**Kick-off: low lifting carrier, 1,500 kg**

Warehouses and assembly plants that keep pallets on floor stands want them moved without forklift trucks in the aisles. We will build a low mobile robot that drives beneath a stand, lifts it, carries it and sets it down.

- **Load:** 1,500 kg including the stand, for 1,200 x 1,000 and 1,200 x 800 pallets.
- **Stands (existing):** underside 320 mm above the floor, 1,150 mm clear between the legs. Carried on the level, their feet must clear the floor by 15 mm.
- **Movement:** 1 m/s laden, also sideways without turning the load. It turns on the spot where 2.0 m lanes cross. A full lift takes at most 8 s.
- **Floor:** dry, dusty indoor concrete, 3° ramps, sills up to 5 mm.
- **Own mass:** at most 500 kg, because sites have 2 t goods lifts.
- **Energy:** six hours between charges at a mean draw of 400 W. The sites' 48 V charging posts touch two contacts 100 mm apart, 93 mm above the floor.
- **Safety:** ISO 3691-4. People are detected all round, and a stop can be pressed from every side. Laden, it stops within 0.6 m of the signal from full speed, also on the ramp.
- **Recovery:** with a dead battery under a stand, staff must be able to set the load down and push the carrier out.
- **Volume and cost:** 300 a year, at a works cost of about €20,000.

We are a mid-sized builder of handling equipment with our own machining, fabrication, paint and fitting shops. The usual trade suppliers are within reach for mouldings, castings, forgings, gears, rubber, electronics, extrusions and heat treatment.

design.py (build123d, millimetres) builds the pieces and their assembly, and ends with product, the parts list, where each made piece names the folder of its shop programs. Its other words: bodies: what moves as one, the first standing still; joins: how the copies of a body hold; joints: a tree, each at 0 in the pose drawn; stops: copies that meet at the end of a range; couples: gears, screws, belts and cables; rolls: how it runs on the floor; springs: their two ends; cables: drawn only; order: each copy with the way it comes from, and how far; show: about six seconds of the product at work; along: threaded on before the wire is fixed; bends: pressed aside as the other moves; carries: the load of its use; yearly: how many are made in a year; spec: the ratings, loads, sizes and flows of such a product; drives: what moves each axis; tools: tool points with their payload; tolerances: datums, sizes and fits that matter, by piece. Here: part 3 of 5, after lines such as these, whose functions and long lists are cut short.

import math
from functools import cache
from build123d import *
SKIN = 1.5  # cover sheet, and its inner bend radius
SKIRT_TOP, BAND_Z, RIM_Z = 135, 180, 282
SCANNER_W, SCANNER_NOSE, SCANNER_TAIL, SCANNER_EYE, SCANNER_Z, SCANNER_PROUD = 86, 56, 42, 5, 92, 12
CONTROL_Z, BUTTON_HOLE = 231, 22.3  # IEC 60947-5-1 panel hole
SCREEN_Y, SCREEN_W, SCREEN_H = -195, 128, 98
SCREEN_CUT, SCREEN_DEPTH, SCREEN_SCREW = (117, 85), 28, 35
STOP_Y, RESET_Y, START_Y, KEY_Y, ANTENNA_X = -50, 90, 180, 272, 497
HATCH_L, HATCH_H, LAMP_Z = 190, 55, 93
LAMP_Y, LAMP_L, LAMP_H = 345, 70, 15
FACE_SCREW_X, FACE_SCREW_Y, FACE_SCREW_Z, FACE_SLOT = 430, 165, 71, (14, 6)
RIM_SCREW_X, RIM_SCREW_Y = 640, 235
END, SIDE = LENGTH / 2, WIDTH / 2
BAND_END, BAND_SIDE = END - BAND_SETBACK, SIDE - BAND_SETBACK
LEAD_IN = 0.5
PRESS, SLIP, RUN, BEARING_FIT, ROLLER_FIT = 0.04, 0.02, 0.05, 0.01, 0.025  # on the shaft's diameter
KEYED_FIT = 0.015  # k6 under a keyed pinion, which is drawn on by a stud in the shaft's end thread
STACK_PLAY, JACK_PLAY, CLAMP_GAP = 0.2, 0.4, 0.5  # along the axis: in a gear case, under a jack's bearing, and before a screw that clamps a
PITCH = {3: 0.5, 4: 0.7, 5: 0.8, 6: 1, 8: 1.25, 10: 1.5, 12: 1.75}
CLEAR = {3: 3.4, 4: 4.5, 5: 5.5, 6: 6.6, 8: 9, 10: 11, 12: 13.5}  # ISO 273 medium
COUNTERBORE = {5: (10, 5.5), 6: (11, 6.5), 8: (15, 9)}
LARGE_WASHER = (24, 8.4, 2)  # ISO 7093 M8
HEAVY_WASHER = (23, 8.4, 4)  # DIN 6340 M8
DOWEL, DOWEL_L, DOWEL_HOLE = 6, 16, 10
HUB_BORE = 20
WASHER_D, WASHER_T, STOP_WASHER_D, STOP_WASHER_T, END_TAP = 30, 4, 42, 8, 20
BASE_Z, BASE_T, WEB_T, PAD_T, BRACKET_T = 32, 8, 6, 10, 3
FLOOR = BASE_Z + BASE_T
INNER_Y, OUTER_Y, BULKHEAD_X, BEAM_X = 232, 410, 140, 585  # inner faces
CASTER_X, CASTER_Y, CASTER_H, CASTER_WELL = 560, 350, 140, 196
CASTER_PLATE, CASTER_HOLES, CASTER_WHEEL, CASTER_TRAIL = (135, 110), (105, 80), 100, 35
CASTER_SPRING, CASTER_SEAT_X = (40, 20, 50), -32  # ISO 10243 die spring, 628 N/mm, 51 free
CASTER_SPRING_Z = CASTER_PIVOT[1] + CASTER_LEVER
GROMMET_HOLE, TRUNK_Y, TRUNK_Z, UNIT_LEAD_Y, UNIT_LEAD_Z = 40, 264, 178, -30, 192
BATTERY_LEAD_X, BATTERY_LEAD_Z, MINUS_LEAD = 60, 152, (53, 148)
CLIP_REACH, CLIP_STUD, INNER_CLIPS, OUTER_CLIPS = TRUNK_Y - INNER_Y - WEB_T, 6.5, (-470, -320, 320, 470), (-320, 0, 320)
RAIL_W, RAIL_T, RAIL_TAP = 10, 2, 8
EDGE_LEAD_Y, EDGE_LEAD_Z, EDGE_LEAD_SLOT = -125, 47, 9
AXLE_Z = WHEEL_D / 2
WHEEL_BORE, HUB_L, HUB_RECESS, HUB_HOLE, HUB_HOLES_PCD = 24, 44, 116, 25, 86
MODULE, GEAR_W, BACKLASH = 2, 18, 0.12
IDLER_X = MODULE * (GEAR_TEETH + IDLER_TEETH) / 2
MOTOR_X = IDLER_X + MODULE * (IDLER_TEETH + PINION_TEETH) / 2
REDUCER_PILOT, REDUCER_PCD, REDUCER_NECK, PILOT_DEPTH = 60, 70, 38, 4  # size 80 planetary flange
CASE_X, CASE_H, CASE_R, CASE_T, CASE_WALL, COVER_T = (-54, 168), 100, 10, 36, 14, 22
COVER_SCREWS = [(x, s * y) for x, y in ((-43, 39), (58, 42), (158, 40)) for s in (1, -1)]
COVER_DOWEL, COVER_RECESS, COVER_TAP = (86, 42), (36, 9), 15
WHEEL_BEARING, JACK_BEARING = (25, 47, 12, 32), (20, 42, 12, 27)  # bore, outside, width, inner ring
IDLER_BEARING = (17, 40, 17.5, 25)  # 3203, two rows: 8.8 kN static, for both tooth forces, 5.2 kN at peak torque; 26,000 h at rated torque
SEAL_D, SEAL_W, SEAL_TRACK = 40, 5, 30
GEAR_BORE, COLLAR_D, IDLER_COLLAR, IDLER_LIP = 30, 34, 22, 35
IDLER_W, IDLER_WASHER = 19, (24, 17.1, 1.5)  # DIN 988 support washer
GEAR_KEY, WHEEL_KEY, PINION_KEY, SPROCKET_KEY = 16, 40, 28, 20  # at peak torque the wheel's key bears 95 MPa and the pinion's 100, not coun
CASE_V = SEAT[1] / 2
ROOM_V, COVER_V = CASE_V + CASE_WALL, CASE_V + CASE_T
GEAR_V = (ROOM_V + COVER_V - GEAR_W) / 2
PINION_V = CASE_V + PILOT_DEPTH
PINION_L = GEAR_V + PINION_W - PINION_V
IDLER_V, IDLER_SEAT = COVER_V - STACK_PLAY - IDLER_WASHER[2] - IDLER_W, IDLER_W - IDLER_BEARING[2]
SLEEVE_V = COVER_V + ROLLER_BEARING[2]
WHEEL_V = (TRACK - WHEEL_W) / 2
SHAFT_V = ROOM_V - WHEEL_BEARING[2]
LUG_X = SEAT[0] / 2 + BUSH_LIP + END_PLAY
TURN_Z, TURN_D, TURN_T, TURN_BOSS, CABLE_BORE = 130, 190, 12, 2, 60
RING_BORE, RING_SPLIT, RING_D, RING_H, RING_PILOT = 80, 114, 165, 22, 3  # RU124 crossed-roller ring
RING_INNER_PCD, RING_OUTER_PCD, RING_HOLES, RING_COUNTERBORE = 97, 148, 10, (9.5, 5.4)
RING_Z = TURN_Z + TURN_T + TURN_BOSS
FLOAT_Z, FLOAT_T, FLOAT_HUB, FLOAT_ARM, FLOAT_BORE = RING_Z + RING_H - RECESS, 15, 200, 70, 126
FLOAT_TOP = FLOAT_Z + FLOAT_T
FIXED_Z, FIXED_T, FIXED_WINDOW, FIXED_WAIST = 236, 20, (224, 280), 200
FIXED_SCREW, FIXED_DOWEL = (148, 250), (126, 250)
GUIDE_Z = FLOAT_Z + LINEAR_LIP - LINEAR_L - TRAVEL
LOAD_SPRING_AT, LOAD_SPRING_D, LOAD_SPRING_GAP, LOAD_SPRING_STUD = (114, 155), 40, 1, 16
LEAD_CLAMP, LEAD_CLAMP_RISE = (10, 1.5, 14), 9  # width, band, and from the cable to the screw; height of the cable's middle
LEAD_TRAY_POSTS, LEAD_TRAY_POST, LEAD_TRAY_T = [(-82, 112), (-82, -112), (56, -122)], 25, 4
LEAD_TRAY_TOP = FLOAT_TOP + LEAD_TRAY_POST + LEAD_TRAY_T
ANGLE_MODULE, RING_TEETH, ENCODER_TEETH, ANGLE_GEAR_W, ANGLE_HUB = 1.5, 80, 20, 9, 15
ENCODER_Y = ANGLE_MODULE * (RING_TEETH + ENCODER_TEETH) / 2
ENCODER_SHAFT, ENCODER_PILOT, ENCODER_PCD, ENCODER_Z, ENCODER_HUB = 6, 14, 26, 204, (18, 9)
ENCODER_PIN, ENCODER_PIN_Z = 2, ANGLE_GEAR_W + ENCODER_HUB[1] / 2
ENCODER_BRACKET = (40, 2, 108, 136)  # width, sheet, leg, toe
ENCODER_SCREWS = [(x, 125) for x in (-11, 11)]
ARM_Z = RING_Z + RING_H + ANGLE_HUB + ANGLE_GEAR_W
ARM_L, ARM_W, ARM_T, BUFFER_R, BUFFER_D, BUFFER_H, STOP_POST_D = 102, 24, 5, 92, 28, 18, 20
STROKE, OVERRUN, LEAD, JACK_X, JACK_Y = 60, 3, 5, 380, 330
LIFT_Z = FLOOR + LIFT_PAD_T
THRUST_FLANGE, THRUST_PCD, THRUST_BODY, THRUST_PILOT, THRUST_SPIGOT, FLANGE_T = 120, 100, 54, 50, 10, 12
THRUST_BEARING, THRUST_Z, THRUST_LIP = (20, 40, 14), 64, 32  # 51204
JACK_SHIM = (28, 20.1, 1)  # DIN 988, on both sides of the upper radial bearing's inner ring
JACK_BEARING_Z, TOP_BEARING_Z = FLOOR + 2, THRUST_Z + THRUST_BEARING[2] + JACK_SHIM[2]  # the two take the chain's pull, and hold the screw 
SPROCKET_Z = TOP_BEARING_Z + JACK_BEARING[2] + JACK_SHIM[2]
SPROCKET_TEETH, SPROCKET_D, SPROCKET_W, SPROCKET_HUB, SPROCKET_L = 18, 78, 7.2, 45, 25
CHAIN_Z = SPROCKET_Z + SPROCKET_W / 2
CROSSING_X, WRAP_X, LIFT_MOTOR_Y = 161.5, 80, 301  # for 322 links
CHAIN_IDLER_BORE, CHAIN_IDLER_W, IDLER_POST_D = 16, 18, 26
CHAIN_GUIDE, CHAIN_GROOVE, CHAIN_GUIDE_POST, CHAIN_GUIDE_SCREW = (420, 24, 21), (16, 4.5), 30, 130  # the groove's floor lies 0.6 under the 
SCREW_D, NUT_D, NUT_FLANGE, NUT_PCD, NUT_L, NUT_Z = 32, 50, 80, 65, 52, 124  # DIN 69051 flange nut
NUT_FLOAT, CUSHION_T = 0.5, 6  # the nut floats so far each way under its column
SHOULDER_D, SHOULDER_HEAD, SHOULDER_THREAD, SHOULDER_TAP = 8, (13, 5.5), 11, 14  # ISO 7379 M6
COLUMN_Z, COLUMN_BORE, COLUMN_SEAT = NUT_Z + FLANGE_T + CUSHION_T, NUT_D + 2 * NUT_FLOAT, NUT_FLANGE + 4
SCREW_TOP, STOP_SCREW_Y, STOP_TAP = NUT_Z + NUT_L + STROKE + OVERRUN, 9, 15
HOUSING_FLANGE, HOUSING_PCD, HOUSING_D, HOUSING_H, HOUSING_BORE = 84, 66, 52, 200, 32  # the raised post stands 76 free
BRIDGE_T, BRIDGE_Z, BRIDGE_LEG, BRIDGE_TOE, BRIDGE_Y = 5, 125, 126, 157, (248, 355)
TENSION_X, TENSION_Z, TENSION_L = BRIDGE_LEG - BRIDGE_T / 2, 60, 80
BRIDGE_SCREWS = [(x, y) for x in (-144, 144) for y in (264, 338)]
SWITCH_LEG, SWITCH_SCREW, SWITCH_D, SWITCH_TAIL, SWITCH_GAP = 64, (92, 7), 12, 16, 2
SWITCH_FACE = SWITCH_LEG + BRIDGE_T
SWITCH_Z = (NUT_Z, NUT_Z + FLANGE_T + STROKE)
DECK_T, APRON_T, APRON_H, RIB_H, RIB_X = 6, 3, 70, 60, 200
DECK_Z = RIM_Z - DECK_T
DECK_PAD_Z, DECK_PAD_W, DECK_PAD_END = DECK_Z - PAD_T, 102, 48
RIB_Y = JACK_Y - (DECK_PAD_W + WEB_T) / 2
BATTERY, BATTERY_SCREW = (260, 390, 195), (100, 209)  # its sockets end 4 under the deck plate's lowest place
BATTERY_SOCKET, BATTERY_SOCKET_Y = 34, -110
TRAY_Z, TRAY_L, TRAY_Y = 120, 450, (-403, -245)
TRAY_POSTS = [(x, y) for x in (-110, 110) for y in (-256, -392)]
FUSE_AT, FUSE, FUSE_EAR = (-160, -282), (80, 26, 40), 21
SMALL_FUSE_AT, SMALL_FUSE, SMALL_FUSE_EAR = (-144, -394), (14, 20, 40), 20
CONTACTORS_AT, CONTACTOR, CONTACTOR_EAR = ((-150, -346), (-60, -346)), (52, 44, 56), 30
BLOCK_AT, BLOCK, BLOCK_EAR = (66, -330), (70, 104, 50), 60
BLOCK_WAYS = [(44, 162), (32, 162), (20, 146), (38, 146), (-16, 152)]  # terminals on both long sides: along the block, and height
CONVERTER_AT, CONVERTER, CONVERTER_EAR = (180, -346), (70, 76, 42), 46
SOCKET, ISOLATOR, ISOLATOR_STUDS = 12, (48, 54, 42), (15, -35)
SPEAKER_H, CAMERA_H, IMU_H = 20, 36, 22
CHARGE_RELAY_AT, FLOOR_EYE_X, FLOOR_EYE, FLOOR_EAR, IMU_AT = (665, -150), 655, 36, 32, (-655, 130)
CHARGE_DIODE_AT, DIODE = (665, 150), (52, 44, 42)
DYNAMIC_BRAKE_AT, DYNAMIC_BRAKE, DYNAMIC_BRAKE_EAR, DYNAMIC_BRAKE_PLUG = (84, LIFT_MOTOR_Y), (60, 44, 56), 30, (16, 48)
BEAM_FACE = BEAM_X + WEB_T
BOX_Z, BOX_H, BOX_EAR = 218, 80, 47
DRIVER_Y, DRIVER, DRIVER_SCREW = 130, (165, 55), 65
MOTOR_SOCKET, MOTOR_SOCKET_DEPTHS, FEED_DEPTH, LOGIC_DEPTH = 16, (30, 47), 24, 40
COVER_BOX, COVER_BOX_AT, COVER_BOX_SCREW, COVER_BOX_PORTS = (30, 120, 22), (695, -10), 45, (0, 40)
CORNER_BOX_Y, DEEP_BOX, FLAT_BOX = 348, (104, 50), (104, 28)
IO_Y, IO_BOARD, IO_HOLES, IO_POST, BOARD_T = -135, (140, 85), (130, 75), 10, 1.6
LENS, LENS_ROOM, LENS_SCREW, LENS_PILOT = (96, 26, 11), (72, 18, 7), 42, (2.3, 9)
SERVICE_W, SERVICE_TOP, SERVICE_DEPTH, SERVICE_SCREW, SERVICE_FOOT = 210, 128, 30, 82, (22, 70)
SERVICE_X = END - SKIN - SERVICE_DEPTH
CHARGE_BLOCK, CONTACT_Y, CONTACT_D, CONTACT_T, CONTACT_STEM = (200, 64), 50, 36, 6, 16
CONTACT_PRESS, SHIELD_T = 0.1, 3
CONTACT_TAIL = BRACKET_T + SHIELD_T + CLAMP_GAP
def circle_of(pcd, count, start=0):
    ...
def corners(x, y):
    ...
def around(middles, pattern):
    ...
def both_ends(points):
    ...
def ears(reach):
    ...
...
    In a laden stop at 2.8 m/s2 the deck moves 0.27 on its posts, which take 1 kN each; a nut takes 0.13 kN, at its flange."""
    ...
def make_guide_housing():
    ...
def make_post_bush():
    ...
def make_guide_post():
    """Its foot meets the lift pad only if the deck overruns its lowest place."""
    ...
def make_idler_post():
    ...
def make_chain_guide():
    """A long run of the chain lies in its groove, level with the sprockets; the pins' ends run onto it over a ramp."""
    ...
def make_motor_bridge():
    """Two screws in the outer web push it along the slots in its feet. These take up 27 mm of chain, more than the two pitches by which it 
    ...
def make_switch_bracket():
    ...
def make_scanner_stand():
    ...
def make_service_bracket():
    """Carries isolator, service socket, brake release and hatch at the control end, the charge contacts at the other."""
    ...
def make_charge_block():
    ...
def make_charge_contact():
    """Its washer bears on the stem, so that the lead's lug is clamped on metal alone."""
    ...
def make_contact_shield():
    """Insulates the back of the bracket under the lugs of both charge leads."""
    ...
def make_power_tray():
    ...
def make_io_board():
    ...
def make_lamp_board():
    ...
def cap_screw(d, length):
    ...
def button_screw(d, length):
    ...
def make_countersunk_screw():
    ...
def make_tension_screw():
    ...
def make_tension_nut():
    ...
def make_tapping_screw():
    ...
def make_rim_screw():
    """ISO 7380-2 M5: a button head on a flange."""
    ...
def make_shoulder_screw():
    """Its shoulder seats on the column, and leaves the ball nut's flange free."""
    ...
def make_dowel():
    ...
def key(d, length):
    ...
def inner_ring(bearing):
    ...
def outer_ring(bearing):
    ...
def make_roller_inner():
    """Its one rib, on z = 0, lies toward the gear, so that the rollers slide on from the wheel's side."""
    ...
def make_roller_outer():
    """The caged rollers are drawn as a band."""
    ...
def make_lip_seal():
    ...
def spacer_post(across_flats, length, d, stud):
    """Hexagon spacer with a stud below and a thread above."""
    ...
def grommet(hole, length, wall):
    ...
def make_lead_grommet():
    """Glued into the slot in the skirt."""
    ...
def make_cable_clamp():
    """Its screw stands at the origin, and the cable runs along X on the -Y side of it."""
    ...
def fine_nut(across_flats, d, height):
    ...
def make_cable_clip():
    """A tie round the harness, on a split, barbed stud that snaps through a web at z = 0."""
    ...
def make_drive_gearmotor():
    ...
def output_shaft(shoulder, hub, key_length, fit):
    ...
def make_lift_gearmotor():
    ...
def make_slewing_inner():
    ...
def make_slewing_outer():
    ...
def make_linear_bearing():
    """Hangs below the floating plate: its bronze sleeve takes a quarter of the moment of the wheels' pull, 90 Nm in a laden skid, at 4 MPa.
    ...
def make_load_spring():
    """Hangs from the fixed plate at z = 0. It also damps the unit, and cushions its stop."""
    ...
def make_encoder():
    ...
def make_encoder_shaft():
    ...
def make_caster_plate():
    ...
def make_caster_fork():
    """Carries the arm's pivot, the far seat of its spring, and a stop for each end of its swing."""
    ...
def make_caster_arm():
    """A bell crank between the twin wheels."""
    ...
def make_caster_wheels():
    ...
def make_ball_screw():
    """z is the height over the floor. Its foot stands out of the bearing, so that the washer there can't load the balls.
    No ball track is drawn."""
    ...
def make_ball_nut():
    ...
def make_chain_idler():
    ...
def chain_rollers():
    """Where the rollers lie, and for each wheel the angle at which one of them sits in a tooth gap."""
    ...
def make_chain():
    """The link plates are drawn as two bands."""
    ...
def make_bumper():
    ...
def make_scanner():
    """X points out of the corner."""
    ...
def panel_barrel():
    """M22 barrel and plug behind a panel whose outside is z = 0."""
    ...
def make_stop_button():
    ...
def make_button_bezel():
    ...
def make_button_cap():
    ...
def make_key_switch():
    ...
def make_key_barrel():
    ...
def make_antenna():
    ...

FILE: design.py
def make_screen():
    with BuildPart() as screen:
        with BuildSketch():
            RectangleRounded(SCREEN_W, SCREEN_H, 7)
        extrude(amount=6)
        chamfer(screen.edges().group_by(Axis.Z)[-1], 1.5)
        slab(98, 56, 4.5, 6, mode=Mode.SUBTRACT)
        for _, y in ears(34):
            slab(SCREEN_W, 2, 5, 6, at=(0, y), mode=Mode.SUBTRACT)
        with Locations((0, -41)):
            rod(10, 6, 7)  # home key
        with BuildSketch():
            RectangleRounded(SCREEN_CUT[0] - 1, SCREEN_CUT[1] - 1, 3)
        extrude(amount=-SCREEN_DEPTH)
        bore(4, -SCREEN_DEPTH, 8 - SCREEN_DEPTH, both_ends([(SCREEN_SCREW, 0)]))
    return screen.part

def make_screen_glass():
    with BuildPart() as glass:
        slab(98, 56, 4.5, 5.5)
    return glass.part


# ---------------------------------------------------------------- bought electrics
def cased(size, screws, plugs=(), fins=0):
    """A device on a 3 mm foot plate; plugs are (x, y, z) of the middles of its sockets."""
    with BuildPart() as device:
        with BuildSketch():
            RectangleRounded(size[0], 2 * abs(screws[0][1]) + 12, 3)
            holes(CLEAR[4], screws)
        extrude(amount=3)
        with BuildSketch():
            RectangleRounded(*size[:2], 3)
        extrude(amount=size[2])
        for k in range(fins):
            slab(3, size[1], size[2] - 8, size[2], at=(7 * (k - (fins - 1) / 2), 0), mode=Mode.SUBTRACT)
        if plugs:
            with Locations(*plugs):
                Box(SOCKET, SOCKET, SOCKET)
    return device.part


TERMINAL_Z = BATTERY_LEAD_Z - TRAY_Z - WASHER_T
BOX_PLUGS = [(x, y) for y in (22, -22) for x in (-36, -12, 12, 36)]


def in_line(size):
    return [(s * size[0] / 2, 0, TERMINAL_Z) for s in (-1, 1)]


def corner_box(size):
    return cased((size[0], BOX_H, size[1]), ears(BOX_EAR), [(x, y, size[1] - 2) for x, y in BOX_PLUGS])


def make_network_switch():
    """Two of its sockets are RP-SMA, one for each antenna."""
    plugs = [(x, y, FLAT_BOX[1] - 2) for x, y in BOX_PLUGS]
    with BuildPart() as switch:
        add(cased((FLAT_BOX[0], BOX_H, FLAT_BOX[1]), ears(BOX_EAR), plugs[:1] + plugs[3:]))
        with Locations(*plugs[1:3]):
            Cylinder(4, SOCKET)
    return switch.part


def make_dynamic_brake():
    """Lies in the lift motor's cable. Unless the lift driver is running, its relay has dropped and joins the three phases through 1 ohm each."""
    x, z = DYNAMIC_BRAKE_PLUG
    return cased(DYNAMIC_BRAKE, ears(DYNAMIC_BRAKE_EAR), [(s * x, DYNAMIC_BRAKE[1] / 2, z) for s in (-1, 1)], fins=5)


def make_distribution_block():
    ways = [(s * BLOCK[0] / 2, y, z - TRAY_Z - WASHER_T) for s in (-1, 1) for y, z in BLOCK_WAYS]
    return cased(BLOCK, ears(BLOCK_EAR), [*ways, (MINUS_LEAD[0] - BLOCK_AT[0], BLOCK[1] / 2, MINUS_LEAD[1] - TRAY_Z - WASHER_T)], fins=5)


def make_wheel_driver():
    """Motors, logic and brake release on the side toward the middle; 48 V and brake release on the other."""
    near, far = -DRIVER[0] / 2, DRIVER[0] / 2
    plugs = [*[(far, y, FEED_DEPTH) for y in (-28, -8)], (far, 14, LOGIC_DEPTH), *[(near, y, LOGIC_DEPTH) for y in (2, 20)]]
    with BuildPart() as driver:
        add(cased((DRIVER[0], BOX_H, DRIVER[1]), corners(DRIVER_SCREW, BOX_EAR), plugs, fins=15))
        with Locations(*[(near, UNIT_LEAD_Z - BOX_Z, z) for z in MOTOR_SOCKET_DEPTHS]):
            Box(SOCKET, MOTOR_SOCKET, MOTOR_SOCKET)
    return driver.part


def make_cover_box():
    """Gathers the leads of one half of the upper cover into one, with a plug."""
    with BuildPart() as box:
        with BuildSketch():
            RectangleRounded(*COVER_BOX[:2], 3)
        extrude(amount=COVER_BOX[2])
        with Locations(*[(0, y, COVER_BOX[2]) for y in COVER_BOX_PORTS]):
            Cylinder(SOCKET / 2, SOCKET)
        with Locations(*[Pos(x, y, COVER_BOX[2] / 2) * Rot(X=90) for x in (-10, 0, 10) for _, y in ears(COVER_BOX[1] / 2)]):
            Cylinder(4, SOCKET)
        bore(4, 0, 9, ears(COVER_BOX_SCREW))
    return box.part


def floor_device(d, height, neck):
    with BuildPart() as device:
        with BuildSketch():
            SlotOverall(2 * FLOOR_EAR + 14, 20, rotation=90)
            holes(CLEAR[4], ears(FLOOR_EAR))
        extrude(amount=3)
        rod(d, 0, height)
        rod(SOCKET, height, height + SOCKET / 2)
        if neck:
            rod(FLOOR_EYE - 4, -neck, 0)
            bore(FLOOR_EYE - 10, -neck, 2 - neck)
    return device.part


def make_battery():
    """Its keyed, touch-proof sockets stand on top, and are plugged once it is in."""
    length, width, height = BATTERY
    with BuildPart() as battery:
        with BuildSketch():
            RectangleRounded(length, 2 * BATTERY_SCREW[1] + 24, 6)
            holes(CLEAR[8], corners(*BATTERY_SCREW))
        extrude(amount=4)
        with BuildSketch():
            RectangleRounded(length, width, 6)
        extrude(amount=height)
        for s in (-1, 1):
            slab(12, 120, height, height + 22, at=(s * 105, 0))  # handles
            slab(12, 100, height, height + 14, at=(s * 105, 0), mode=Mode.SUBTRACT)
            slab(BATTERY_SOCKET, BATTERY_SOCKET, height, height + BATTERY_SOCKET, at=(s * BATTERY_LEAD_X, BATTERY_SOCKET_Y + BATTERY_SOCKET / 2))
    return battery.part


def make_isolator():
    """Mounted from behind a 3 mm bracket whose front is z = 0."""
    with BuildPart() as isolator:
        slab(*ISOLATOR[:2], -BRACKET_T - ISOLATOR[2], -BRACKET_T)
        with Locations(*[(ISOLATOR[0] / 2, y, ISOLATOR_STUDS[1]) for _, y in ears(ISOLATOR_STUDS[0])]):
            Box(SOCKET, SOCKET, SOCKET)
        rod(22, -BRACKET_T, 12)
        slab(8, 20, 12, 26)
    return isolator.part


def make_service_socket():
    with BuildPart() as socket:
        panel_barrel()
        rod(28, 0, 14)
        bore(20, 4, 14)
        bore(3, -6, 4, circle_of(11, 4, 45))
        slab(3, 4, 4, 14, at=(0, 10))  # key
    return socket.part


def make_brake_release():
    """It springs back from both sides. Two more contacts, forced open as soon as it leaves the middle, report it to the safety controller."""
    with BuildPart() as switch:
        panel_barrel()
        rod(30, 0, 10)
        slab(7, 26, 10, 24)
    return switch.part


def make_hatch_magnet():
    with BuildPart() as magnet:
        rod(10, 0, SERVICE_DEPTH)
        rod(13, SERVICE_DEPTH - 4.5, SERVICE_DEPTH)
        bore(5, 0, COVER_TAP)
    return magnet.part


def make_lift_switch():
    """Its nuts set the gap. It sees the edge of the nut's steel flange at the end of the stroke, and not the aluminium column."""
    with BuildPart() as switch:
        rod(SWITCH_D, NUT_FLANGE / 2 + SWITCH_GAP - SWITCH_FACE, SWITCH_TAIL)
        lead_in(switch, (SWITCH_D, SWITCH_TAIL), size=2)
    return switch.part


def spots(places, pattern, z=0, turn=Rot()):
    """Every point of a pattern at height z, in each of the places."""
    return [place * Pos(x, y, z) * turn for place in places for x, y in pattern]


def standing(points, z=0):
    return [Pos(x, y, z) for x, y in points]


def each(shape, places, shift=Pos()):
    return [place * shift * shape for place in places]


FLIP, HERE = Rot(X=180), [Pos()]
FRONT = ENDS[0]
QUARTERS = [Rot(Z=90 * k) for k in range(4)]
SIDE_PANELS = [end * Pos(0, -BAND_SIDE, CONTROL_Z) * Location(Plane.XZ) for end in reversed(ENDS)]
END_PANELS = [end * Pos(BAND_END, 0, CONTROL_Z) * OUTWARD for end in ENDS]
BEAMS = [end * Pos(BEAM_FACE, 0, 0) * OUTWARD for end in ENDS]
SERVICES = [end * Pos(SERVICE_X, 0, LAMP_Z) * OUTWARD for end in ENDS]
LAMPS = [end * Pos(END - SKIN, y, LAMP_Z) * OUTWARD for end in ENDS for y in (-LAMP_Y, LAMP_Y)]
STOPS = [*[panel * Pos(STOP_Y, 0) for panel in END_PANELS], *SIDE_PANELS]
ANTENNAS = [panel * Pos(-ANTENNA_X, 0) for panel in SIDE_PANELS]
BUTTONS = [END_PANELS[0] * Pos(y, 0) for y in (RESET_Y, START_Y, KEY_Y)]
SCREEN = END_PANELS[0] * Pos(SCREEN_Y, 0)
SCANNERS = [end * SCANNER_AT for end in ENDS]
LUGS = [half * Pos(LUG_X, 0, AXLE_Z) * OUTWARD for half in HALVES]
ENCODER_SHAFTS = [unit * Pos(0, ENCODER_Y, 0) * Rot(Z=180 / ENCODER_TEETH) for unit in UNITS]
SCREWS = [Pos(*at) * Rot(Z=chain_rollers()[1][at]) for at in JACKS]
LIFT_MOTOR = Pos(0, LIFT_MOTOR_Y, BRIDGE_Z) * Rot(Y=180)
LIFT_OUTPUT = Pos(0, LIFT_MOTOR_Y, BRIDGE_Z) * Rot(Z=chain_rollers()[1][0, LIFT_MOTOR_Y]) * FLIP
LIFT_SHOULDER = BRIDGE_Z - SPROCKET_Z - SPROCKET_L
SPROCKETS = [*[at * Pos(Z=SPROCKET_Z + SPROCKET_L) * FLIP for at in SCREWS], LIFT_OUTPUT * Pos(Z=LIFT_SHOULDER)]
PADS = [Pos(x, y) * Rot(Z=180 * (x < 0)) for x, y in JACKS]
IO_BOARDS = [beam * Pos(IO_Y, BOX_Z, IO_POST) for beam in BEAMS]
CLIPS = [Pos(x, y, TRUNK_Z) for xs, y in ((INNER_CLIPS, -INNER_Y - WEB_T), (OUTER_CLIPS, OUTER_Y)) for x in xs]
LIFT_SWITCHES = [SWITCHES_AT * Pos(SWITCH_FACE, 0, z) * OUTWARD for z in SWITCH_Z]
SERVICE_SOCKET, BRAKE_RELEASE = [SERVICES[0] * Pos(y, 0) for y in (CONTACT_Y, -CONTACT_Y)]
CONTACTS = spots(SERVICES[1:], both_ends([(CONTACT_Y, 0)]))
TENSIONERS = [Pos(x, 0, z) * Rot(X=-90) for x, z in TENSION_HOLES]
LEAD_CLAMPS = [at for u, unit in enumerate(UNITS) for at in (
    *[lug * LUG_CLAMP_TAP * Rot(Z=180) for lug in LUGS[2 * u:2 * u + 2]],
    *[unit * Pos(*tap, LEAD_TRAY_TOP) * turn for tap, turn in zip(LEAD_TRAY_TAPS, reversed(ENDS))])]
TRAY_TOP, FIXED_TOP, CHAIN_GUIDE_Z = TRAY_Z + WASHER_T, FIXED_Z + FIXED_T, FLOOR + CHAIN_GUIDE_POST

if __name__ == "__main__":
    end_washer, dowel, panel_nut, button_cap = make_end_washer(), make_dowel(), fine_nut(27, 22, 5), make_button_cap()
    large_washer, deep_box = washer(*LARGE_WASHER), corner_box(DEEP_BOX)
    contactor = cased(CONTACTOR, ears(CONTACTOR_EAR), [*in_line(CONTACTOR), (0, 0, CONTACTOR[2])])
    assembly = Compound(children=[
        Pos() * make_base_plate(),  # Base plate-1
        *each(make_inner_web(), ENDS, Pos(0, -INNER_Y) * Location(Plane.XZ)),  # Inner web
        *each(make_outer_web(), ENDS, Pos(0, -OUTER_Y) * Location(Plane.XZ)),  # Outer web
        *each(make_bulkhead(), ENDS, Pos(BULKHEAD_X, 0) * OUTWARD),  # Bulkhead
        *each(make_end_beam(), BEAMS, Pos(Z=-WEB_T)),  # End beam
        *each(make_caster_pad(), [Pos(x, y, CASTER_H + PAD_T / 2) * Rot(180 * (y < 0), 180 * (x < 0), 0) for x, y in CASTERS], Pos(Z=-PAD_T / 2)),  # Caster pad
        *each(make_drive_pad(), HALVES, Pos(Z=FIXED_Z - PAD_T)),  # Drive pad
        *each(make_lift_pad(), PADS, Pos(Z=FLOOR)),  # Lift pad
        *each(make_skirt_bracket(), [end * at for end in ENDS for at in FACE_SCREWS], Pos(-SKIN, 0, FLOOR)),  # Skirt bracket
        *each(make_rim_bracket(), spots(ENDS, around([(BEAM_FACE, 0)], ears(RIM_SCREW_Y)), RIM_Z - SKIN)),  # Rim bracket
        *each(grommet(GROMMET_HOLE, WEB_T + 1, 2), spots(BEAMS, BEAM_GROMMETS) + [Pos(s * BATTERY_LEAD_X, -INNER_Y - WEB_T, BATTERY_LEAD_Z) * Rot(X=90) for s in (-1, 1)]),  # Grommet
        *each(make_cable_clip(), CLIPS, Rot(X=90)),  # Cable clip

        *each(make_caster_plate(), standing(CASTERS)),  # Caster plate
        *each(make_caster_fork(), standing(CASTERS)),  # Caster fork
        *each(make_caster_arm(), standing(CASTERS)),  # Caster arm
        *each(washer(*CASTER_SPRING), standing(CASTERS, CASTER_SPRING_Z), Pos(CASTER_SEAT_X - CASTER_SPRING[2], 0) * OUTWARD),  # Caster spring
        *each(make_caster_wheels(), standing(CASTERS), Pos(CASTER_TRAIL, 0, CASTER_WHEEL / 2) * Rot(X=90)),  # Caster wheels
        *each(button_screw(10, 20), standing(around(CASTERS, CASTER_SCREWS), CASTER_H - PAD_T), FLIP),  # Caster screw

        *each(make_motor_seat(), BOXES[::2]),  # Motor seat
        *each(make_rocking_pin(), UNITS, Pos(Z=AXLE_Z) * OUTWARD),  # Rocking pin
        *each(dowel, spots(BOXES, SEAT_DOWELS, CASE_V - DOWEL_L / 2)),  # Case dowel
        *each(make_gear_case(), BOXES, Pos(Z=CASE_V)),  # Gear case
        *each(cap_screw(6, 20), spots(BOXES, FLANGE_HOLES, ROOM_V - COUNTERBORE[6][1])),  # Case screw
        *each(make_drive_gearmotor(), BOXES, Pos(MOTOR_X, 0, CASE_V)),  # Drive gearmotor
        *each(output_shaft(PILOT_DEPTH, PINION_L, PINION_KEY, KEYED_FIT), BOXES, Pos(MOTOR_X, 0, CASE_V)),  # Drive output
        *each(cap_screw(6, 20), spots(BOXES, around([(MOTOR_X, 0)], FLANGE_HOLES), ROOM_V - COUNTERBORE[6][1])),  # Reducer screw
        *each(key(HUB_BORE, PINION_KEY), BOXES, Pos(MOTOR_X, 0, PINION_V + PINION_L / 2)),  # Pinion key
        *each(make_pinion(), BOXES, Pos(MOTOR_X, 0, PINION_V)),  # Pinion
        *each(end_washer, BOXES, Pos(MOTOR_X, 0, PINION_V + PINION_L)),  # Pinion washer
        *each(button_screw(8, 20), BOXES, Pos(MOTOR_X, 0, PINION_V + PINION_L + WASHER_T)),  # Pinion screw
        *each(make_idler_pin(), BOXES, Pos(IDLER_X, 0, ROOM_V)),  # Idler pin
        *each(make_idler_gear(), BOXES, Pos(IDLER_X, 0, IDLER_V)),  # Idler gear
        *each(inner_ring(IDLER_BEARING), BOXES, Pos(IDLER_X, 0, IDLER_V + IDLER_SEAT)),  # Idler bearing inner
        *each(outer_ring(IDLER_BEARING), BOXES, Pos(IDLER_X, 0, IDLER_V + IDLER_SEAT)),  # Idler bearing outer
        *each(washer(*IDLER_WASHER), BOXES, Pos(IDLER_X, 0, IDLER_V + IDLER_W)),  # Idler spacer
        *each(make_wheel_shaft(), BOXES),  # Wheel shaft
        *each(key(GEAR_BORE, GEAR_KEY), BOXES, Pos(Z=GEAR_V + GEAR_W / 2)),  # Gear key
        *each(make_wheel_gear(), BOXES, Pos(Z=GEAR_V)),  # Wheel gear
        *each(inner_ring(WHEEL_BEARING), BOXES, Pos(Z=SHAFT_V)),  # Wheel bearing inner
        *each(outer_ring(WHEEL_BEARING), BOXES, Pos(Z=SHAFT_V)),  # Wheel bearing outer
        *each(make_roller_inner(), BOXES, Pos(Z=COVER_V)),  # Roller bearing inner
        *each(make_roller_outer(), BOXES, Pos(Z=COVER_V)),  # Roller bearing outer
        *each(make_seal_sleeve(), BOXES, Pos(Z=SLEEVE_V)),  # Seal sleeve
        *each(dowel, spots(BOXES, [COVER_DOWEL], COVER_V - DOWEL_L / 2)),  # Cover dowel
        *each(make_gear_cover(), BOXES, Pos(Z=COVER_V)),  # Gear cover
        *each(make_lip_seal(), BOXES, Pos(Z=COVER_V + COVER_T - SEAL_W - LEAD_IN)),  # Lip seal
        *each(cap_screw(5, 30), spots(BOXES, COVER_SCREWS, COVER_V + COVER_T - COUNTERBORE[5][1])),  # Cover screw
        *each(key(WHEEL_BORE, WHEEL_KEY), BOXES, Pos(Z=WHEEL_V + HUB_L / 2)),  # Wheel key
        *each(make_wheel_hub(), BOXES, Pos(Z=WHEEL_V)),  # Wheel hub
        *each(make_tyre(), BOXES, Pos(Z=WHEEL_V)),  # Tyre
        *each(end_washer, BOXES, Pos(Z=WHEEL_V + HUB_L)),  # Wheel washer
        *each(button_screw(8, 20), BOXES, Pos(Z=WHEEL_V + HUB_L + WASHER_T)),  # Wheel screw

        *each(make_lug(), LUGS),  # Lug
        *each(make_rocker_bush(), LUGS, FLIP),  # Rocker bush
        *each(dowel, spots(UNITS, LUG_DOWELS, TURN_Z - DOWEL_L / 2)),  # Lug dowel
        *each(make_turning_plate(), UNITS, Pos(Z=TURN_Z)),  # Turning plate
        *each(cap_screw(8, 20), spots(UNITS, LUG_SCREWS, RING_Z - COUNTERBORE[8][1])),  # Lug screw
        *each(make_slewing_inner(), UNITS, Pos(Z=RING_Z)),  # Slewing ring inner
        *each(make_slewing_outer(), UNITS, Pos(Z=RING_Z)),  # Slewing ring outer
        *each(make_swivel_gear(), UNITS, Pos(Z=RING_Z + RING_H)),  # Swivel gear
        *each(make_stop_arm(), UNITS, Pos(Z=ARM_Z)),  # Stop arm
        *each(cap_screw(5, 60), spots(UNITS, RING_INNER_HOLES, ARM_Z + ARM_T)),  # Inner ring screw
        *each(make_floating_plate(), UNITS, Pos(Z=FLOAT_Z)),  # Floating plate
        *each(cap_screw(5, 25), spots(UNITS, RING_OUTER_HOLES, RING_Z + RING_COUNTERBORE[1], FLIP)),  # Outer ring screw
        *each(make_stop_post(), spots(UNITS, BUFFERS, FLOAT_TOP)),  # Stop post
        *each(washer(BUFFER_D, STOP_POST_D, BUFFER_H), spots(UNITS, BUFFERS, FLOAT_TOP)),  # Buffer
        *each(large_washer, spots(UNITS, BUFFERS, FLOAT_TOP + BUFFER_H)),  # Buffer washer
        *each(cap_screw(8, 30), spots(UNITS, BUFFERS, FLOAT_TOP + BUFFER_H + LARGE_WASHER[2])),  # Buffer screw
        *each(make_encoder_bracket(), UNITS, Pos(Z=FLOAT_TOP)),  # Encoder bracket
        *each(cap_screw(5, 10), spots(UNITS, ENCODER_SCREWS, FLOAT_TOP + ENCODER_BRACKET[1])),  # Encoder bracket screw
        *each(make_encoder(), UNITS, Pos(0, ENCODER_Y, ENCODER_Z)),  # Encoder
        *each(button_screw(3, 6), spots(UNITS, around([(0, ENCODER_Y)], ENCODER_HOLES), ENCODER_Z - ENCODER_BRACKET[1], FLIP)),  # Encoder screw
        *each(make_encoder_shaft(), ENCODER_SHAFTS, Pos(Z=ENCODER_Z)),  # Encoder shaft
        *each(make_encoder_pinion(), ENCODER_SHAFTS, Pos(Z=ARM_Z - ANGLE_GEAR_W)),  # Encoder pinion
        *each(washer(ENCODER_PIN, 1.2, ENCODER_HUB[0]), ENCODER_SHAFTS, Pos(-ENCODER_HUB[0] / 2, 0, ARM_Z - ANGLE_GEAR_W + ENCODER_PIN_Z) * OUTWARD),  # Encoder pin
        *each(spacer_post(10, LEAD_TRAY_POST, 6, BASE_T), spots(UNITS, LEAD_TRAY_POSTS, FLOAT_TOP)),  # Cable tray post
        *each(make_cable_tray(), UNITS, Pos(Z=LEAD_TRAY_TOP - LEAD_TRAY_T)),  # Cable tray
        *each(button_screw(6, 12), spots(UNITS, LEAD_TRAY_POSTS, LEAD_TRAY_TOP)),  # Cable tray screw
        *each(make_cable_clamp(), LEAD_CLAMPS),  # Cable clamp
        *each(button_screw(5, 8), LEAD_CLAMPS, Pos(Z=LEAD_CLAMP[1])),  # Cable clamp screw
        *each(make_linear_bearing(), spots(UNITS, GUIDES, FLOAT_Z)),  # Linear bearing
        *each(cap_screw(5, 12), spots(UNITS, around(GUIDES, LINEAR_HOLES), FLOAT_Z - 3, FLIP)),  # Linear bearing screw
        *each(make_spring(), spots(UNITS, GUIDES, FLOAT_TOP)),  # Spring
        *each(make_spring_shaft(), spots(UNITS, GUIDES, GUIDE_Z)),  # Spring shaft
        *each(make_droop_washer(), spots(UNITS, GUIDES, GUIDE_Z, FLIP)),  # Droop washer
        *each(button_screw(8, 20), spots(UNITS, GUIDES, GUIDE_Z - STOP_WASHER_T, FLIP)),  # Droop screw
        *each(make_fixed_plate(), UNITS, Pos(Z=FIXED_Z)),  # Fixed plate
        *each(make_load_spring(), spots(UNITS, LOAD_SPRINGS, FIXED_Z)),  # Load spring
        *each(cap_screw(12, 30), spots(UNITS, GUIDES, FIXED_TOP)),  # Spring shaft screw
        *each(dowel, spots(HALVES, [FIXED_DOWEL], FIXED_Z - DOWEL_L / 2)),  # Unit dowel
        *each(cap_screw(10, 30), spots(UNITS, corners(*FIXED_SCREW), FIXED_TOP)),  # Unit screw

        *each(make_thrust_housing(), standing(JACKS, LIFT_Z)),  # Thrust housing
        *each(cap_screw(8, 25), standing(around(JACKS, THRUST_HOLES), LIFT_Z + FLANGE_T)),  # Thrust housing screw
        *each(inner_ring(JACK_BEARING), standing(JACKS, JACK_BEARING_Z) + standing(JACKS, TOP_BEARING_Z)),  # Jack bearing inner
        *each(outer_ring(JACK_BEARING), standing(JACKS, JACK_BEARING_Z) + standing(JACKS, TOP_BEARING_Z)),  # Jack bearing outer
        *each(washer(*JACK_SHIM), standing(JACKS, TOP_BEARING_Z - JACK_SHIM[2]) + standing(JACKS, SPROCKET_Z - JACK_SHIM[2])),  # Jack shim
        *each(washer(THRUST_BEARING[1], THRUST_BEARING[0] + 2, THRUST_BEARING[2] / 2), standing(JACKS, THRUST_Z)),  # Thrust bearing seat
        *each(washer(THRUST_BEARING[1], THRUST_BEARING[0], THRUST_BEARING[2] / 2), standing(JACKS, THRUST_Z + THRUST_BEARING[2] / 2)),  # Thrust bearing race
        *each(make_ball_screw(), SCREWS),  # Ball screw
        *each(key(HUB_BORE, SPROCKET_KEY), SPROCKETS, Pos(Z=SPROCKET_L / 2)),  # Sprocket key
        *each(make_sprocket(), SPROCKETS),  # Sprocket
        *each(washer(*HEAVY_WASHER), standing(JACKS, JACK_BEARING_Z - JACK_PLAY), FLIP),  # Jack washer
        *each(button_screw(8, 20), standing(JACKS, JACK_BEARING_Z - JACK_PLAY - HEAVY_WASHER[2]), FLIP),  # Jack screw
        *each(make_stop_washer(), SCREWS, Pos(Z=SCREW_TOP)),  # Stop washer
        *each(cap_screw(6, 20), spots(SCREWS, ears(STOP_SCREW_Y), SCREW_TOP + STOP_WASHER_T)),  # Stop screw
        *each(make_ball_nut(), standing(JACKS, NUT_Z)),  # Ball nut
        *each(make_nut_cushion(), standing(JACKS, NUT_Z + FLANGE_T)),  # Nut cushion
        *each(make_lift_column(), standing(JACKS, COLUMN_Z)),  # Lift column
        *each(make_shoulder_screw(), spots(HERE, around(JACKS, NUT_HOLES), NUT_Z, FLIP)),  # Nut screw
        *each(make_guide_housing(), standing(POSTS, LIFT_Z)),  # Guide housing
        *each(make_post_bush(), standing(POSTS, LIFT_Z + HOUSING_H)),  # Post bush
        *each(cap_screw(8, 25), standing(around(POSTS, HOUSING_HOLES), LIFT_Z + FLANGE_T)),  # Guide housing screw

        *each(make_guide_post(), standing(POSTS, LIFT_Z + OVERRUN)),  # Guide post
        *each(make_idler_post(), standing(CHAIN_IDLERS, FLOOR)),  # Idler post
        *each(washer(IDLER_POST_D, CHAIN_IDLER_BORE, CHAIN_IDLER_W), standing(CHAIN_IDLERS, CHAIN_Z - CHAIN_IDLER_W / 2)),  # Chain idler hub
        *each(make_chain_idler(), [Pos(*at, CHAIN_Z) * Rot(Z=chain_rollers()[1][at]) for at in CHAIN_IDLERS]),  # Chain idler
        *each(large_washer, standing(CHAIN_IDLERS, CHAIN_Z + CHAIN_IDLER_W / 2)),  # Idler washer
        *each(cap_screw(8, 75), standing(CHAIN_IDLERS, CHAIN_Z + CHAIN_IDLER_W / 2 + LARGE_WASHER[2])),  # Idler screw
        *each(spacer_post(10, CHAIN_GUIDE_POST, 6, BASE_T), standing(CHAIN_GUIDE_POSTS, FLOOR)),  # Chain guide post
        *each(make_chain_guide(), CHAIN_GUIDES, Pos(Z=CHAIN_GUIDE_Z)),  # Chain guide
        *each(make_countersunk_screw(), standing(CHAIN_GUIDE_POSTS, CHAIN_GUIDE_Z + CHAIN_GUIDE[2] - CHAIN_GROOVE[1])),  # Chain guide screw
        *each(make_tension_screw(), TENSIONERS, Pos(Z=BRIDGE_Y[1] + TENSION_L)),  # Tension screw
        *each(make_tension_nut(), TENSIONERS, Pos(Z=OUTER_Y + WEB_T)),  # Tension nut
        Pos(Z=FLOOR) * make_motor_bridge(),  # Motor bridge-1
        *each(washer(16, 8.4, 1.6), standing(BRIDGE_SCREWS, FLOOR + BRIDGE_T)),  # Bridge washer
        *each(cap_screw(8, 16), standing(BRIDGE_SCREWS, FLOOR + BRIDGE_T + 1.6)),  # Bridge screw
        LIFT_MOTOR * make_lift_gearmotor(),  # Lift gearmotor-1
        LIFT_OUTPUT * output_shaft(LIFT_SHOULDER, SPROCKET_L, SPROCKET_KEY, -SLIP),  # Lift output-1
        *each(cap_screw(6, 16), spots([LIFT_MOTOR], FLANGE_HOLES, BRIDGE_T)),  # Lift motor screw
        LIFT_OUTPUT * Pos(Z=LIFT_SHOULDER + SPROCKET_L) * end_washer,  # Sprocket washer-1
        LIFT_OUTPUT * Pos(Z=LIFT_SHOULDER + SPROCKET_L + WASHER_T) * button_screw(8, 20),  # Sprocket screw-1
        Pos(*DYNAMIC_BRAKE_AT, BRIDGE_Z) * make_dynamic_brake(),  # Dynamic brake-1
        *each(cap_screw(4, 8), standing(DYNAMIC_BRAKE_TAPS, BRIDGE_Z + 3)),  # Dynamic brake screw
        Pos(Z=CHAIN_Z) * make_chain(),  # Chain-1
        SWITCHES_AT * Pos(Z=FLOOR) * make_switch_bracket(),  # Switch bracket-1
        *each(cap_screw(6, 12), spots([SWITCHES_AT], SWITCH_HOLES, FLOOR + BRIDGE_T)),  # Switch bracket screw
        *each(make_lift_switch(), LIFT_SWITCHES),  # Lift switch
        *each(fine_nut(17, SWITCH_D, 4), [at * side for at in LIFT_SWITCHES for side in (FLIP, Pos(Z=-BRIDGE_T))]),  # Switch nut

        Pos(Z=DECK_Z) * make_deck_plate(),  # Deck plate-1
        *each(make_long_rib(), ENDS, Pos(0, WEB_T / 2 - RIB_Y, DECK_Z) * Location(Plane.XZ)),  # Long rib
        *each(make_cross_rib(), ENDS, Pos(RIB_X - WEB_T / 2, 0, DECK_Z) * OUTWARD),  # Cross rib
        *each(make_apron(), ENDS, Pos(Z=DECK_Z - APRON_H)),  # Apron
        *each(make_deck_pad(), PADS, Pos(Z=DECK_PAD_Z)),  # Deck pad
        *each(button_screw(8, 25), standing(around(JACKS, NUT_HOLES), DECK_Z)),  # Column screw
        *each(button_screw(10, 25), standing(POSTS, DECK_Z)),  # Post screw
        Pos(Z=RIM_Z) * make_mat(),  # Mat-1

        Pos(Z=FLOOR) * make_battery(),  # Battery-1
        *each(cap_screw(8, 12), standing(corners(*BATTERY_SCREW), FLOOR + 4)),  # Battery screw
        *each(spacer_post(10, TRAY_Z - FLOOR, 6, BASE_T), standing(TRAY_POSTS, FLOOR)),  # Tray post
        Pos(Z=TRAY_Z) * make_power_tray(),  # Power tray-1
        *each(cap_screw(6, 16), standing(TRAY_POSTS, TRAY_TOP)),  # Tray screw
        Pos(*FUSE_AT, TRAY_TOP) * cased(FUSE, ears(FUSE_EAR), in_line(FUSE)),  # Main fuse-1
        Pos(Z=TRAY_TOP) * SMALL_FUSE_PLACE * cased(SMALL_FUSE, ears(SMALL_FUSE_EAR), [(x, y, TERMINAL_Z) for x, y in ears(SMALL_FUSE[1] / 2)]),  # Converter fuse-1
        *each(contactor, [*standing(CONTACTORS_AT, TRAY_TOP), CHARGE_RELAY]),  # Contactor
        CHARGE_DIODE * cased(DIODE, ears(CONTACTOR_EAR), in_line(DIODE), fins=5),  # Charge diode-1
        Pos(*BLOCK_AT, TRAY_TOP) * make_distribution_block(),  # Distribution block-1
        Pos(*CONVERTER_AT, TRAY_TOP) * cased(CONVERTER, ears(CONVERTER_EAR), in_line(CONVERTER), fins=7),  # Converter-1
        *each(cap_screw(4, 8), standing(TRAY_TAPS, TRAY_TOP + 3)),  # Switchgear screw
        Pos(-FLOOR_EYE_X, 0, FLOOR) * floor_device(46, SPEAKER_H, 0),  # Speaker-1
        Pos(FLOOR_EYE_X, 0, FLOOR) * floor_device(46, CAMERA_H, 4),  # Floor camera-1
        Pos(*IMU_AT, FLOOR) * floor_device(40, IMU_H, 0),  # Inertial sensor-1
        *each(cap_screw(4, 10), standing(FLOOR_TAPS, FLOOR + 3)),  # Floor device screw
        *each(make_wheel_driver(), BEAMS, Pos(DRIVER_Y, BOX_Z)),  # Wheel driver
        BEAMS[0] * Pos(CORNER_BOX_Y, BOX_Z) * deep_box,  # Safety controller-1
        BEAMS[0] * Pos(-CORNER_BOX_Y, BOX_Z) * corner_box(FLAT_BOX),  # Lift driver-1
        BEAMS[1] * Pos(CORNER_BOX_Y, BOX_Z) * deep_box,  # Computer-1
        BEAMS[1] * Pos(-CORNER_BOX_Y, BOX_Z) * make_network_switch(),  # Network switch-1
        *each(cap_screw(4, 8), spots(BEAMS, BEAM_TAPS[4], 3)),  # Beam device screw
        *each(spacer_post(5.5, IO_POST, 3, WEB_T), spots(BEAMS, BEAM_TAPS[3])),  # Board post
        *each(make_io_board(), IO_BOARDS),  # IO board
        *each(cap_screw(3, 6), spots(BEAMS, BEAM_TAPS[3], IO_POST + BOARD_T)),  # Board screw
        *each(make_scanner_stand(), SCANNERS, Pos(Z=FLOOR)),  # Scanner stand
        *each(make_scanner(), SCANNERS, Pos(Z=SCANNER_Z)),  # Scanner
        *each(cap_screw(5, 10), spots(SCANNERS, SCANNER_SCREWS, SCANNER_Z - BRACKET_T, FLIP)),  # Scanner screw
        *each(cap_screw(6, 10), spots(SCANNERS, STAND_SCREWS, FLOOR + BRACKET_T)),  # Stand screw
        *each(make_service_bracket(), ENDS, Pos(SERVICE_X, 0, FLOOR)),  # Service bracket
        *each(cap_screw(6, 10), spots(ENDS, SERVICE_SCREWS, FLOOR + BRACKET_T)),  # Service bracket screw
        *each(cap_screw(5, 16), spots(SERVICES[:1], both_ends([(SERVICE_SCREW, 0)]), -BRACKET_T, FLIP)),  # Service screw
        SERVICES[0] * make_isolator(),  # Isolator-1
        SERVICES[0] * FLIP * panel_nut,  # Isolator nut-1
        SERVICE_SOCKET * make_service_socket(),  # Service socket-1
        BRAKE_RELEASE * make_brake_release(),  # Brake release-1
        *each(panel_nut, [SERVICE_SOCKET, BRAKE_RELEASE], Pos(Z=-BRACKET_T)),  # Service nut
        *each(make_hatch_magnet(), spots(SERVICES[:1], both_ends([(SERVICE_SCREW, 0)]))),  # Hatch magnet
        SERVICES[0] * Pos(Z=SERVICE_DEPTH) * make_hatch(),  # Hatch-1
        SERVICES[1] * make_charge_block(),  # Charge block-1
        *each(make_charge_contact(), CONTACTS),  # Charge contact
        SERVICES[1] * Pos(Z=-BRACKET_T - SHIELD_T) * make_contact_shield(),  # Contact shield-1
        *each(cap_screw(5, 20), spots(SERVICES[1:], both_ends([(SERVICE_SCREW, 0)]), -BRACKET_T - SHIELD_T, FLIP)),  # Shield screw
        *each(end_washer, CONTACTS, Pos(Z=-CONTACT_TAIL) * FLIP),  # Contact washer
        *each(button_screw(8, 20), CONTACTS, Pos(Z=-CONTACT_TAIL - WASHER_T) * FLIP),  # Contact screw

        *each(make_skirt(), ENDS),  # Skirt
        *each(make_ledge(), ENDS, Pos(Z=SKIRT_TOP - SKIN)),  # Ledge
        *each(make_liner(), ENDS, Pos(Z=SKIRT_TOP - SKIN)),  # Liner
        *each(make_lead_grommet(), ENDS, Pos(END - SKIN, EDGE_LEAD_Y, EDGE_LEAD_Z) * Rot(Y=-90)),  # Lead grommet
        *each(make_lens(), LAMPS),  # Lens
        *each(make_lamp_board(), LAMPS, Pos(Z=-LENS[2] - BOARD_T)),  # Lamp board
        *each(make_tapping_screw(), spots(LAMPS, both_ends([(LENS_SCREW, 0)]), -LENS[2] - BOARD_T, FLIP)),  # Lamp screw
        *each(button_screw(5, 8), [end * at for end in ENDS for at in FACE_SCREWS], Pos(Z=FACE_SCREW_Z) * OUTWARD),  # Face screw
        *each(make_bumper_rail(), ENDS),  # Bumper rail
        *each(button_screw(3, 8), [end * at for end in ENDS for at in RAIL_SCREWS], Pos(Z=RAIL_T)),  # Rail screw
        *each(make_bumper(), ENDS),  # Bumper
        Pos(Z=RIM_Z - SKIN) * make_rim(),  # Rim-1
        *each(make_corner_cap(), [Pos(x, y, BAND_Z + SKIN) * turn for (x, y), turn in zip(corners(END, SIDE), QUARTERS)]),  # Corner cap
        *each(make_side_panel(), SIDE_PANELS, Pos(Z=-SKIN)),  # Side panel
        END_PANELS[0] * Pos(Z=-SKIN) * make_control_panel(),  # Control panel-1
        END_PANELS[1] * Pos(Z=-SKIN) * make_rear_panel(),  # Rear panel-1
        *each(make_soffit(), ENDS, Pos(Z=BAND_Z)),  # Soffit
        *each(make_cover_box(), ENDS, Pos(*COVER_BOX_AT, BAND_Z + SKIN)),  # Cover box
        *each(button_screw(4, 8), spots(ENDS, COVER_BOX_SCREWS, BAND_Z, FLIP)),  # Cover box screw
        *each(make_rim_screw(), standing(corners(RIM_SCREW_X, RIM_SCREW_Y), RIM_Z)),  # Rim screw
        *each(make_stop_button(), STOPS),  # Stop button
        *each(make_antenna(), ANTENNAS),  # Antenna
        BUTTONS[0] * make_button_bezel(),  # Reset button-1
        BUTTONS[0] * button_cap,  # Reset cap-1
        BUTTONS[1] * make_button_bezel(),  # Start button-1
        BUTTONS[1] * button_cap,  # Start cap-1
        BUTTONS[2] * make_key_switch(),  # Key switch-1
        BUTTONS[2] * make_key_barrel(),  # Key barrel-1
        *each(panel_nut, STOPS + ANTENNAS + BUTTONS, Pos(Z=-SKIN)),  # Panel nut
        SCREEN * make_screen(),  # Screen-1
        SCREEN * make_screen_glass(),  # Screen glass-1
        SCREEN * make_screen_clamp(),  # Screen clamp-1
        *each(button_screw(4, 8), spots([SCREEN], both_ends([(SCREEN_SCREW, 0)]), -SCREEN_DEPTH - SKIN, FLIP)),  # Screen screw
    ])


# ---------------------------------------------------------------- what the pieces are
S355, S235, DC01, ALUMINIUM = "structural steel S355", "mild steel S235", "steel DC01", "aluminium 6061-T6"
WHITE, FRAME_GREY, ZINC, ANODISED = "#f2f2f2 paint", "#c9cacc paint", "zinc steel", "aluminium"
MADE = {
    (S355, FRAME_GREY): ["Base plate", "Inner web", "Outer web", "Bulkhead", "End beam", "Caster pad", "Drive pad", "Lift pad"],
    (S235, FRAME_GREY): ["Skirt bracket", "Rim bracket"],
    (S355, "#2b2b2b paint"): ["Deck plate", "Long rib", "Cross rib", "Deck pad"],
    (S235, "#2b2b2b paint"): ["Apron"],
    (DC01, WHITE): ["Skirt", "Ledge", "Rim", "Corner cap", "Side panel", "Control panel", "Rear panel", "Soffit", "Hatch"],
    (DC01, "#bdbec0 paint"): ["Liner"],
    (DC01, ZINC): ["Screen clamp", "Encoder bracket"],
    (S235, ZINC): ["Stop arm", "Motor bridge", "Switch bracket", "Scanner stand", "Service bracket"],
    (S355, ZINC): ["Floating plate", "Fixed plate", "Turning plate", "Thrust housing", "Stop washer", "Droop washer"],
    (S355, "blackened steel"): ["Wheel hub"],
    ("free-cutting steel 11SMnPb30", ZINC): ["Idler post", "Stop post"],
    ("case-hardening steel 16MnCr5", "steel"): ["Pinion", "Idler gear", "Wheel gear", "Seal sleeve"],
    ("alloy steel 42CrMo4", "blackened steel"): ["Wheel shaft", "Idler pin"],
    ("steel C45", "steel"): ["Rocking pin", "Spring shaft", "Guide post"],
    ("steel C45", "blackened steel"): ["Sprocket"],
    ("spring steel", "#2456a6 paint"): ["Spring"],
    (ALUMINIUM, ANODISED): ["Motor seat", "Gear case", "Gear cover", "Lug", "Swivel gear", "Lift column", "Guide housing"],
    ("aluminium 5052-H32", ANODISED): ["Power tray", "Cable tray", "Bumper rail"],
    ("phosphor bronze", "bronze"): ["Rocker bush", "Post bush"],
    ("copper", "copper"): ["Charge contact"],
    ("acetal (POM)", "black plastic"): ["Encoder pinion", "Charge block", "Contact shield"],
    ("HDPE", "#2e8b46 plastic"): ["Chain guide"],
    ("PC", "#ffffff plastic"): ["Lens"],
    ("rubber NBR", "#363636 rubber"): ["Mat", "Nut cushion"],
    ("TPU", "#c8501e plastic"): ["Tyre"],
    ("FR4", "green plastic"): ["IO board", "Lamp board"]}
END_WASHERS = ["Pinion washer", "Wheel washer", "Sprocket washer", "Contact washer"]
# Every screw of the drive units, the casters and the lift is set with medium thread locker.
STANDARD = {
    "ISO7380 M10x20": ["Caster screw"], "ISO4762 M12x30": ["Spring shaft screw"], "ISO4762 M10x30": ["Unit screw"], "ISO4762 M8x75": ["Idler screw"],
    "ISO4762 M8x30": ["Buffer screw"], "ISO4762 M8x16": ["Bridge screw"], "ISO4762 M6x12": ["Switch bracket screw"],
    "ISO4762 M8x12": ["Battery screw"], "ISO4762 M8x20": ["Lug screw"], "ISO4762 M8x25": ["Thrust housing screw", "Guide housing screw"],
    "ISO4762 M6x10": ["Stand screw", "Service bracket screw"], "ISO4762 M6x16": ["Lift motor screw", "Tray screw"],
    "ISO4762 M6x20": ["Case screw", "Reducer screw", "Stop screw"], "ISO4762 M5x60": ["Inner ring screw"],
    "ISO4762 M5x10": ["Encoder bracket screw", "Scanner screw"], "ISO4762 M5x12": ["Linear bearing screw"], "ISO4762 M5x16": ["Service screw"],
    "ISO4762 M5x20": ["Shield screw"], "ISO4762 M5x25": ["Outer ring screw"], "ISO4762 M5x30": ["Cover screw"],
    "ISO4762 M4x8": ["Switchgear screw", "Beam device screw", "Dynamic brake screw"], "ISO4762 M4x10": ["Floor device screw"],
    "ISO4762 M3x6": ["Board screw"], "ISO7380 M10x25": ["Post screw"], "ISO7380 M8x25": ["Column screw"],
    "ISO7380 M8x20": ["Pinion screw", "Wheel screw", "Droop screw", "Jack screw", "Sprocket screw", "Contact screw"],
    "ISO7380 M6x12": ["Cable tray screw"], "ISO7380 M5x8": ["Cable clamp screw"],
    "ISO7380 M4x8": ["Screen screw", "Cover box screw"], "ISO7380 M3x8": ["Rail screw"], "ISO7380 M3x6": ["Encoder screw"],
    "ISO10642 M6x30": ["Chain guide screw"], "ISO4017 M8x80": ["Tension screw"], "ISO4032 M8": ["Tension nut"],
    "TAPPING 2.9x9.5": ["Lamp screw"], "ISO7089 M8": ["Bridge washer"],
    "ISO2338 6x16": ["Case dowel", "Cover dowel", "Lug dowel", "Unit dowel"],
    "BEARING 6005": ["Wheel bearing inner", "Wheel bearing outer"], "BEARING 6004": ["Jack bearing inner", "Jack bearing outer"]}


def bought(name, finish, material, grams, threads=()):
    return {"bought": name, "finish": finish, "material": material, "grams": grams, **({"threads": list(threads)} if threads else {})}


def thread(d, z0, z1, at=((0, 0),), male=False, pitch=None):
    return [{"male": male, "d": d, "pitch": pitch or PITCH[d], "from": [x, y, z0], "to": [x, y, z1]} for x, y in at]


def spacer(d, length, stud, finish, material, grams):
    return bought(f"hexagon spacer M{d} x {length}", finish, material, grams, thread(d, 0, -stud, male=True) + thread(d, length, length - 2.4 * d))


def output_thread(tip):
    return thread(8, tip - CLAMP_GAP, tip - CLAMP_GAP - END_TAP)


DRIVE_MOTOR = "servo gearmotor 48 V 750 W 3000 rpm with encoder, spring-applied brake and 10:1 planetary reducer"
LIFT_DRIVE = "servo gearmotor 48 V 400 W 3000 rpm with encoder, spring-applied brake and 25:1 right-angle planetary reducer"
CASTER = "spring-loaded twin-wheel swivel castor 100 mm, 600 kg; 400 N/mm at the wheel from 500 N, 9 mm travel"
BALL_SCREW, ROLLER = "ball screw 32 x 5 with flange nut and wipers, ends machined", "cylindrical roller bearing NJ 205 C3, 25 x 52 x 15, separable"
DOUBLE_ROW = "double-row angular contact ball bearing 3203-2RS, 17 x 40 x 17.5"
SLEWING_RING, THRUST = "crossed-roller slewing bearing RU124, sealed", "thrust ball bearing 51204"
ENCODER, CHAIN_IDLER = "absolute multi-turn safety encoder 36 mm, 24 V, CANopen Safety, cross-drilled shaft", "idler sprocket 08B, 18 teeth, with sealed ball bearing"
RESET, START, KEY_SWITCH = "push button 22 mm, 24 V, silver", "push button 22 mm, 24 V, green", "key switch 22 mm, two contacts 24 V"
TOUCHSCREEN, BARREL = "touchscreen 4.3 inch with bezel gasket, 24 V 4 W", thread(22, 0, -14, male=True, pitch=1)
BOUGHT = {
    "Drive gearmotor": bought(DRIVE_MOTOR, "#26282b paint", "aluminium", 4600, thread(6, 0, -15, FLANGE_HOLES)),
    "Drive output": bought(DRIVE_MOTOR, "steel", "steel", 110, output_thread(PILOT_DEPTH + PINION_L)),
    "Lift gearmotor": bought(LIFT_DRIVE, "#26282b paint", "aluminium", 4800, thread(6, 0, -15, FLANGE_HOLES)),
    "Lift output": bought(LIFT_DRIVE, "steel", "steel", 130, output_thread(LIFT_SHOULDER + SPROCKET_L)),
    "Caster plate": bought(CASTER, ZINC, "steel", 1400),
    "Caster fork": bought(CASTER, ZINC, "steel", 900),
    "Caster arm": bought(CASTER, ZINC, "steel", 450),
    "Caster spring": bought(CASTER, "#e8c020 paint", "spring steel", 230),
    "Caster wheels": bought(CASTER, "#a82a2a plastic", "polyurethane on steel", 1400),
    "Slewing ring inner": bought(SLEWING_RING, "steel", "steel", 900),
    "Slewing ring outer": bought(SLEWING_RING, "steel", "steel", 1700),
    "Roller bearing inner": bought(ROLLER, "steel", "steel", 40),
    "Roller bearing outer": bought(ROLLER, "steel", "steel", 95),
    "Idler bearing inner": bought(DOUBLE_ROW, "steel", "steel", 30),
    "Idler bearing outer": bought(DOUBLE_ROW, "steel", "steel", 66),
    "Idler spacer": bought("support washer DIN 988 S 17 x 24 x 1.5", "steel", "steel", 3),
    "Jack shim": bought("shim ring DIN 988 20 x 28 x 1", "steel", "steel", 2),
    "Linear bearing": bought("flanged plain linear bearing 25 x 35 x 80 with pilot, graphite-plugged bronze", "bronze", "phosphor bronze", 440),
    "Load spring": bought("polyurethane spring buffer 40 x 56, 80 Shore A, 175 N/mm, with M8 stud", "#c8a040 rubber", "polyurethane rubber", 100,
                          thread(8, 0, LOAD_SPRING_STUD, male=True)),
    "Buffer": bought("rubber sleeve 28 x 20 x 18, 90 Shore A", "black rubber", "rubber NBR", 7),
    "Encoder": bought(ENCODER, "#30343a paint", "aluminium", 110, thread(3, 0, 6, ENCODER_HOLES)),
    "Encoder shaft": bought(ENCODER, "steel", "stainless steel", 8),
    "Encoder pin": bought("spring pin ISO 8752 2 x 18", "blackened steel", "spring steel", 0.3),
    "Lip seal": bought("radial shaft seal 30 x 40 x 5", "black rubber", "rubber NBR", 6),
    "Pinion key": bought("parallel key DIN 6885 A 6x6x28", "steel", "steel", 8),
    "Sprocket key": bought("parallel key DIN 6885 A 6x6x20", "steel", "steel", 5),
    "Wheel key": bought("parallel key DIN 6885 A 8x7x40", "steel", "steel", 17),
    "Gear key": bought("parallel key DIN 6885 A 8x7x16", "steel", "steel", 6),
    "Thrust bearing seat": bought(THRUST, "steel", "steel", 40),
    "Thrust bearing race": bought(THRUST, "steel", "steel", 40),
    "Ball screw": bought(BALL_SCREW, "steel", "steel", 900, thread(8, JACK_BEARING_Z - JACK_PLAY, JACK_BEARING_Z - JACK_PLAY + END_TAP)
                         + thread(6, SCREW_TOP, SCREW_TOP - STOP_TAP, ears(STOP_SCREW_Y))),
    "Ball nut": bought(BALL_SCREW, "steel", "steel", 700),
    "Nut screw": bought("shoulder screw ISO 7379 8 x 18, M6", "blackened steel", "steel", 14,
                        thread(6, -FLANGE_T - CUSHION_T, -FLANGE_T - CUSHION_T - SHOULDER_THREAD, male=True)),
    "Jack washer": bought("heavy washer DIN 6340 M8, hardened and tempered to 350 HV", "blackened steel", "steel", 11),
    **{name: bought("large washer ISO 7093 M8", ZINC, "steel", 6) for name in ("Idler washer", "Buffer washer")},
    "Chain idler hub": bought(CHAIN_IDLER, "steel", "steel", 45),
    "Chain idler": bought(CHAIN_IDLER, "blackened steel", "steel", 200),
    "Chain": bought("roller chain ISO 606 08B-1, 322 links", "blackened steel", "steel", 2800),
    "Lift switch": bought("inductive proximity switch M12, 24 V, range 3 mm, senses steel only", "nickel", "brass", 25, thread(SWITCH_D, 14, -27, male=True, pitch=1)),
    "Switch nut": bought("lock nut M12x1", "nickel", "brass", 4, thread(SWITCH_D, 0, -4, pitch=1)),
    "Grommet": bought("cable grommet for a 40 mm hole", "black rubber", "rubber EPDM", 4),
    "Lead grommet": bought("open cable grommet for a 9 mm slot", "black rubber", "rubber EPDM", 1),
    "Cable clip": bought("cable tie with push mount for a 6.5 mm hole", "black plastic", "PA6", 3),
    "Cable clamp": bought("rubber-lined cable clamp 13 mm, DIN 3016", ZINC, "steel", 6),
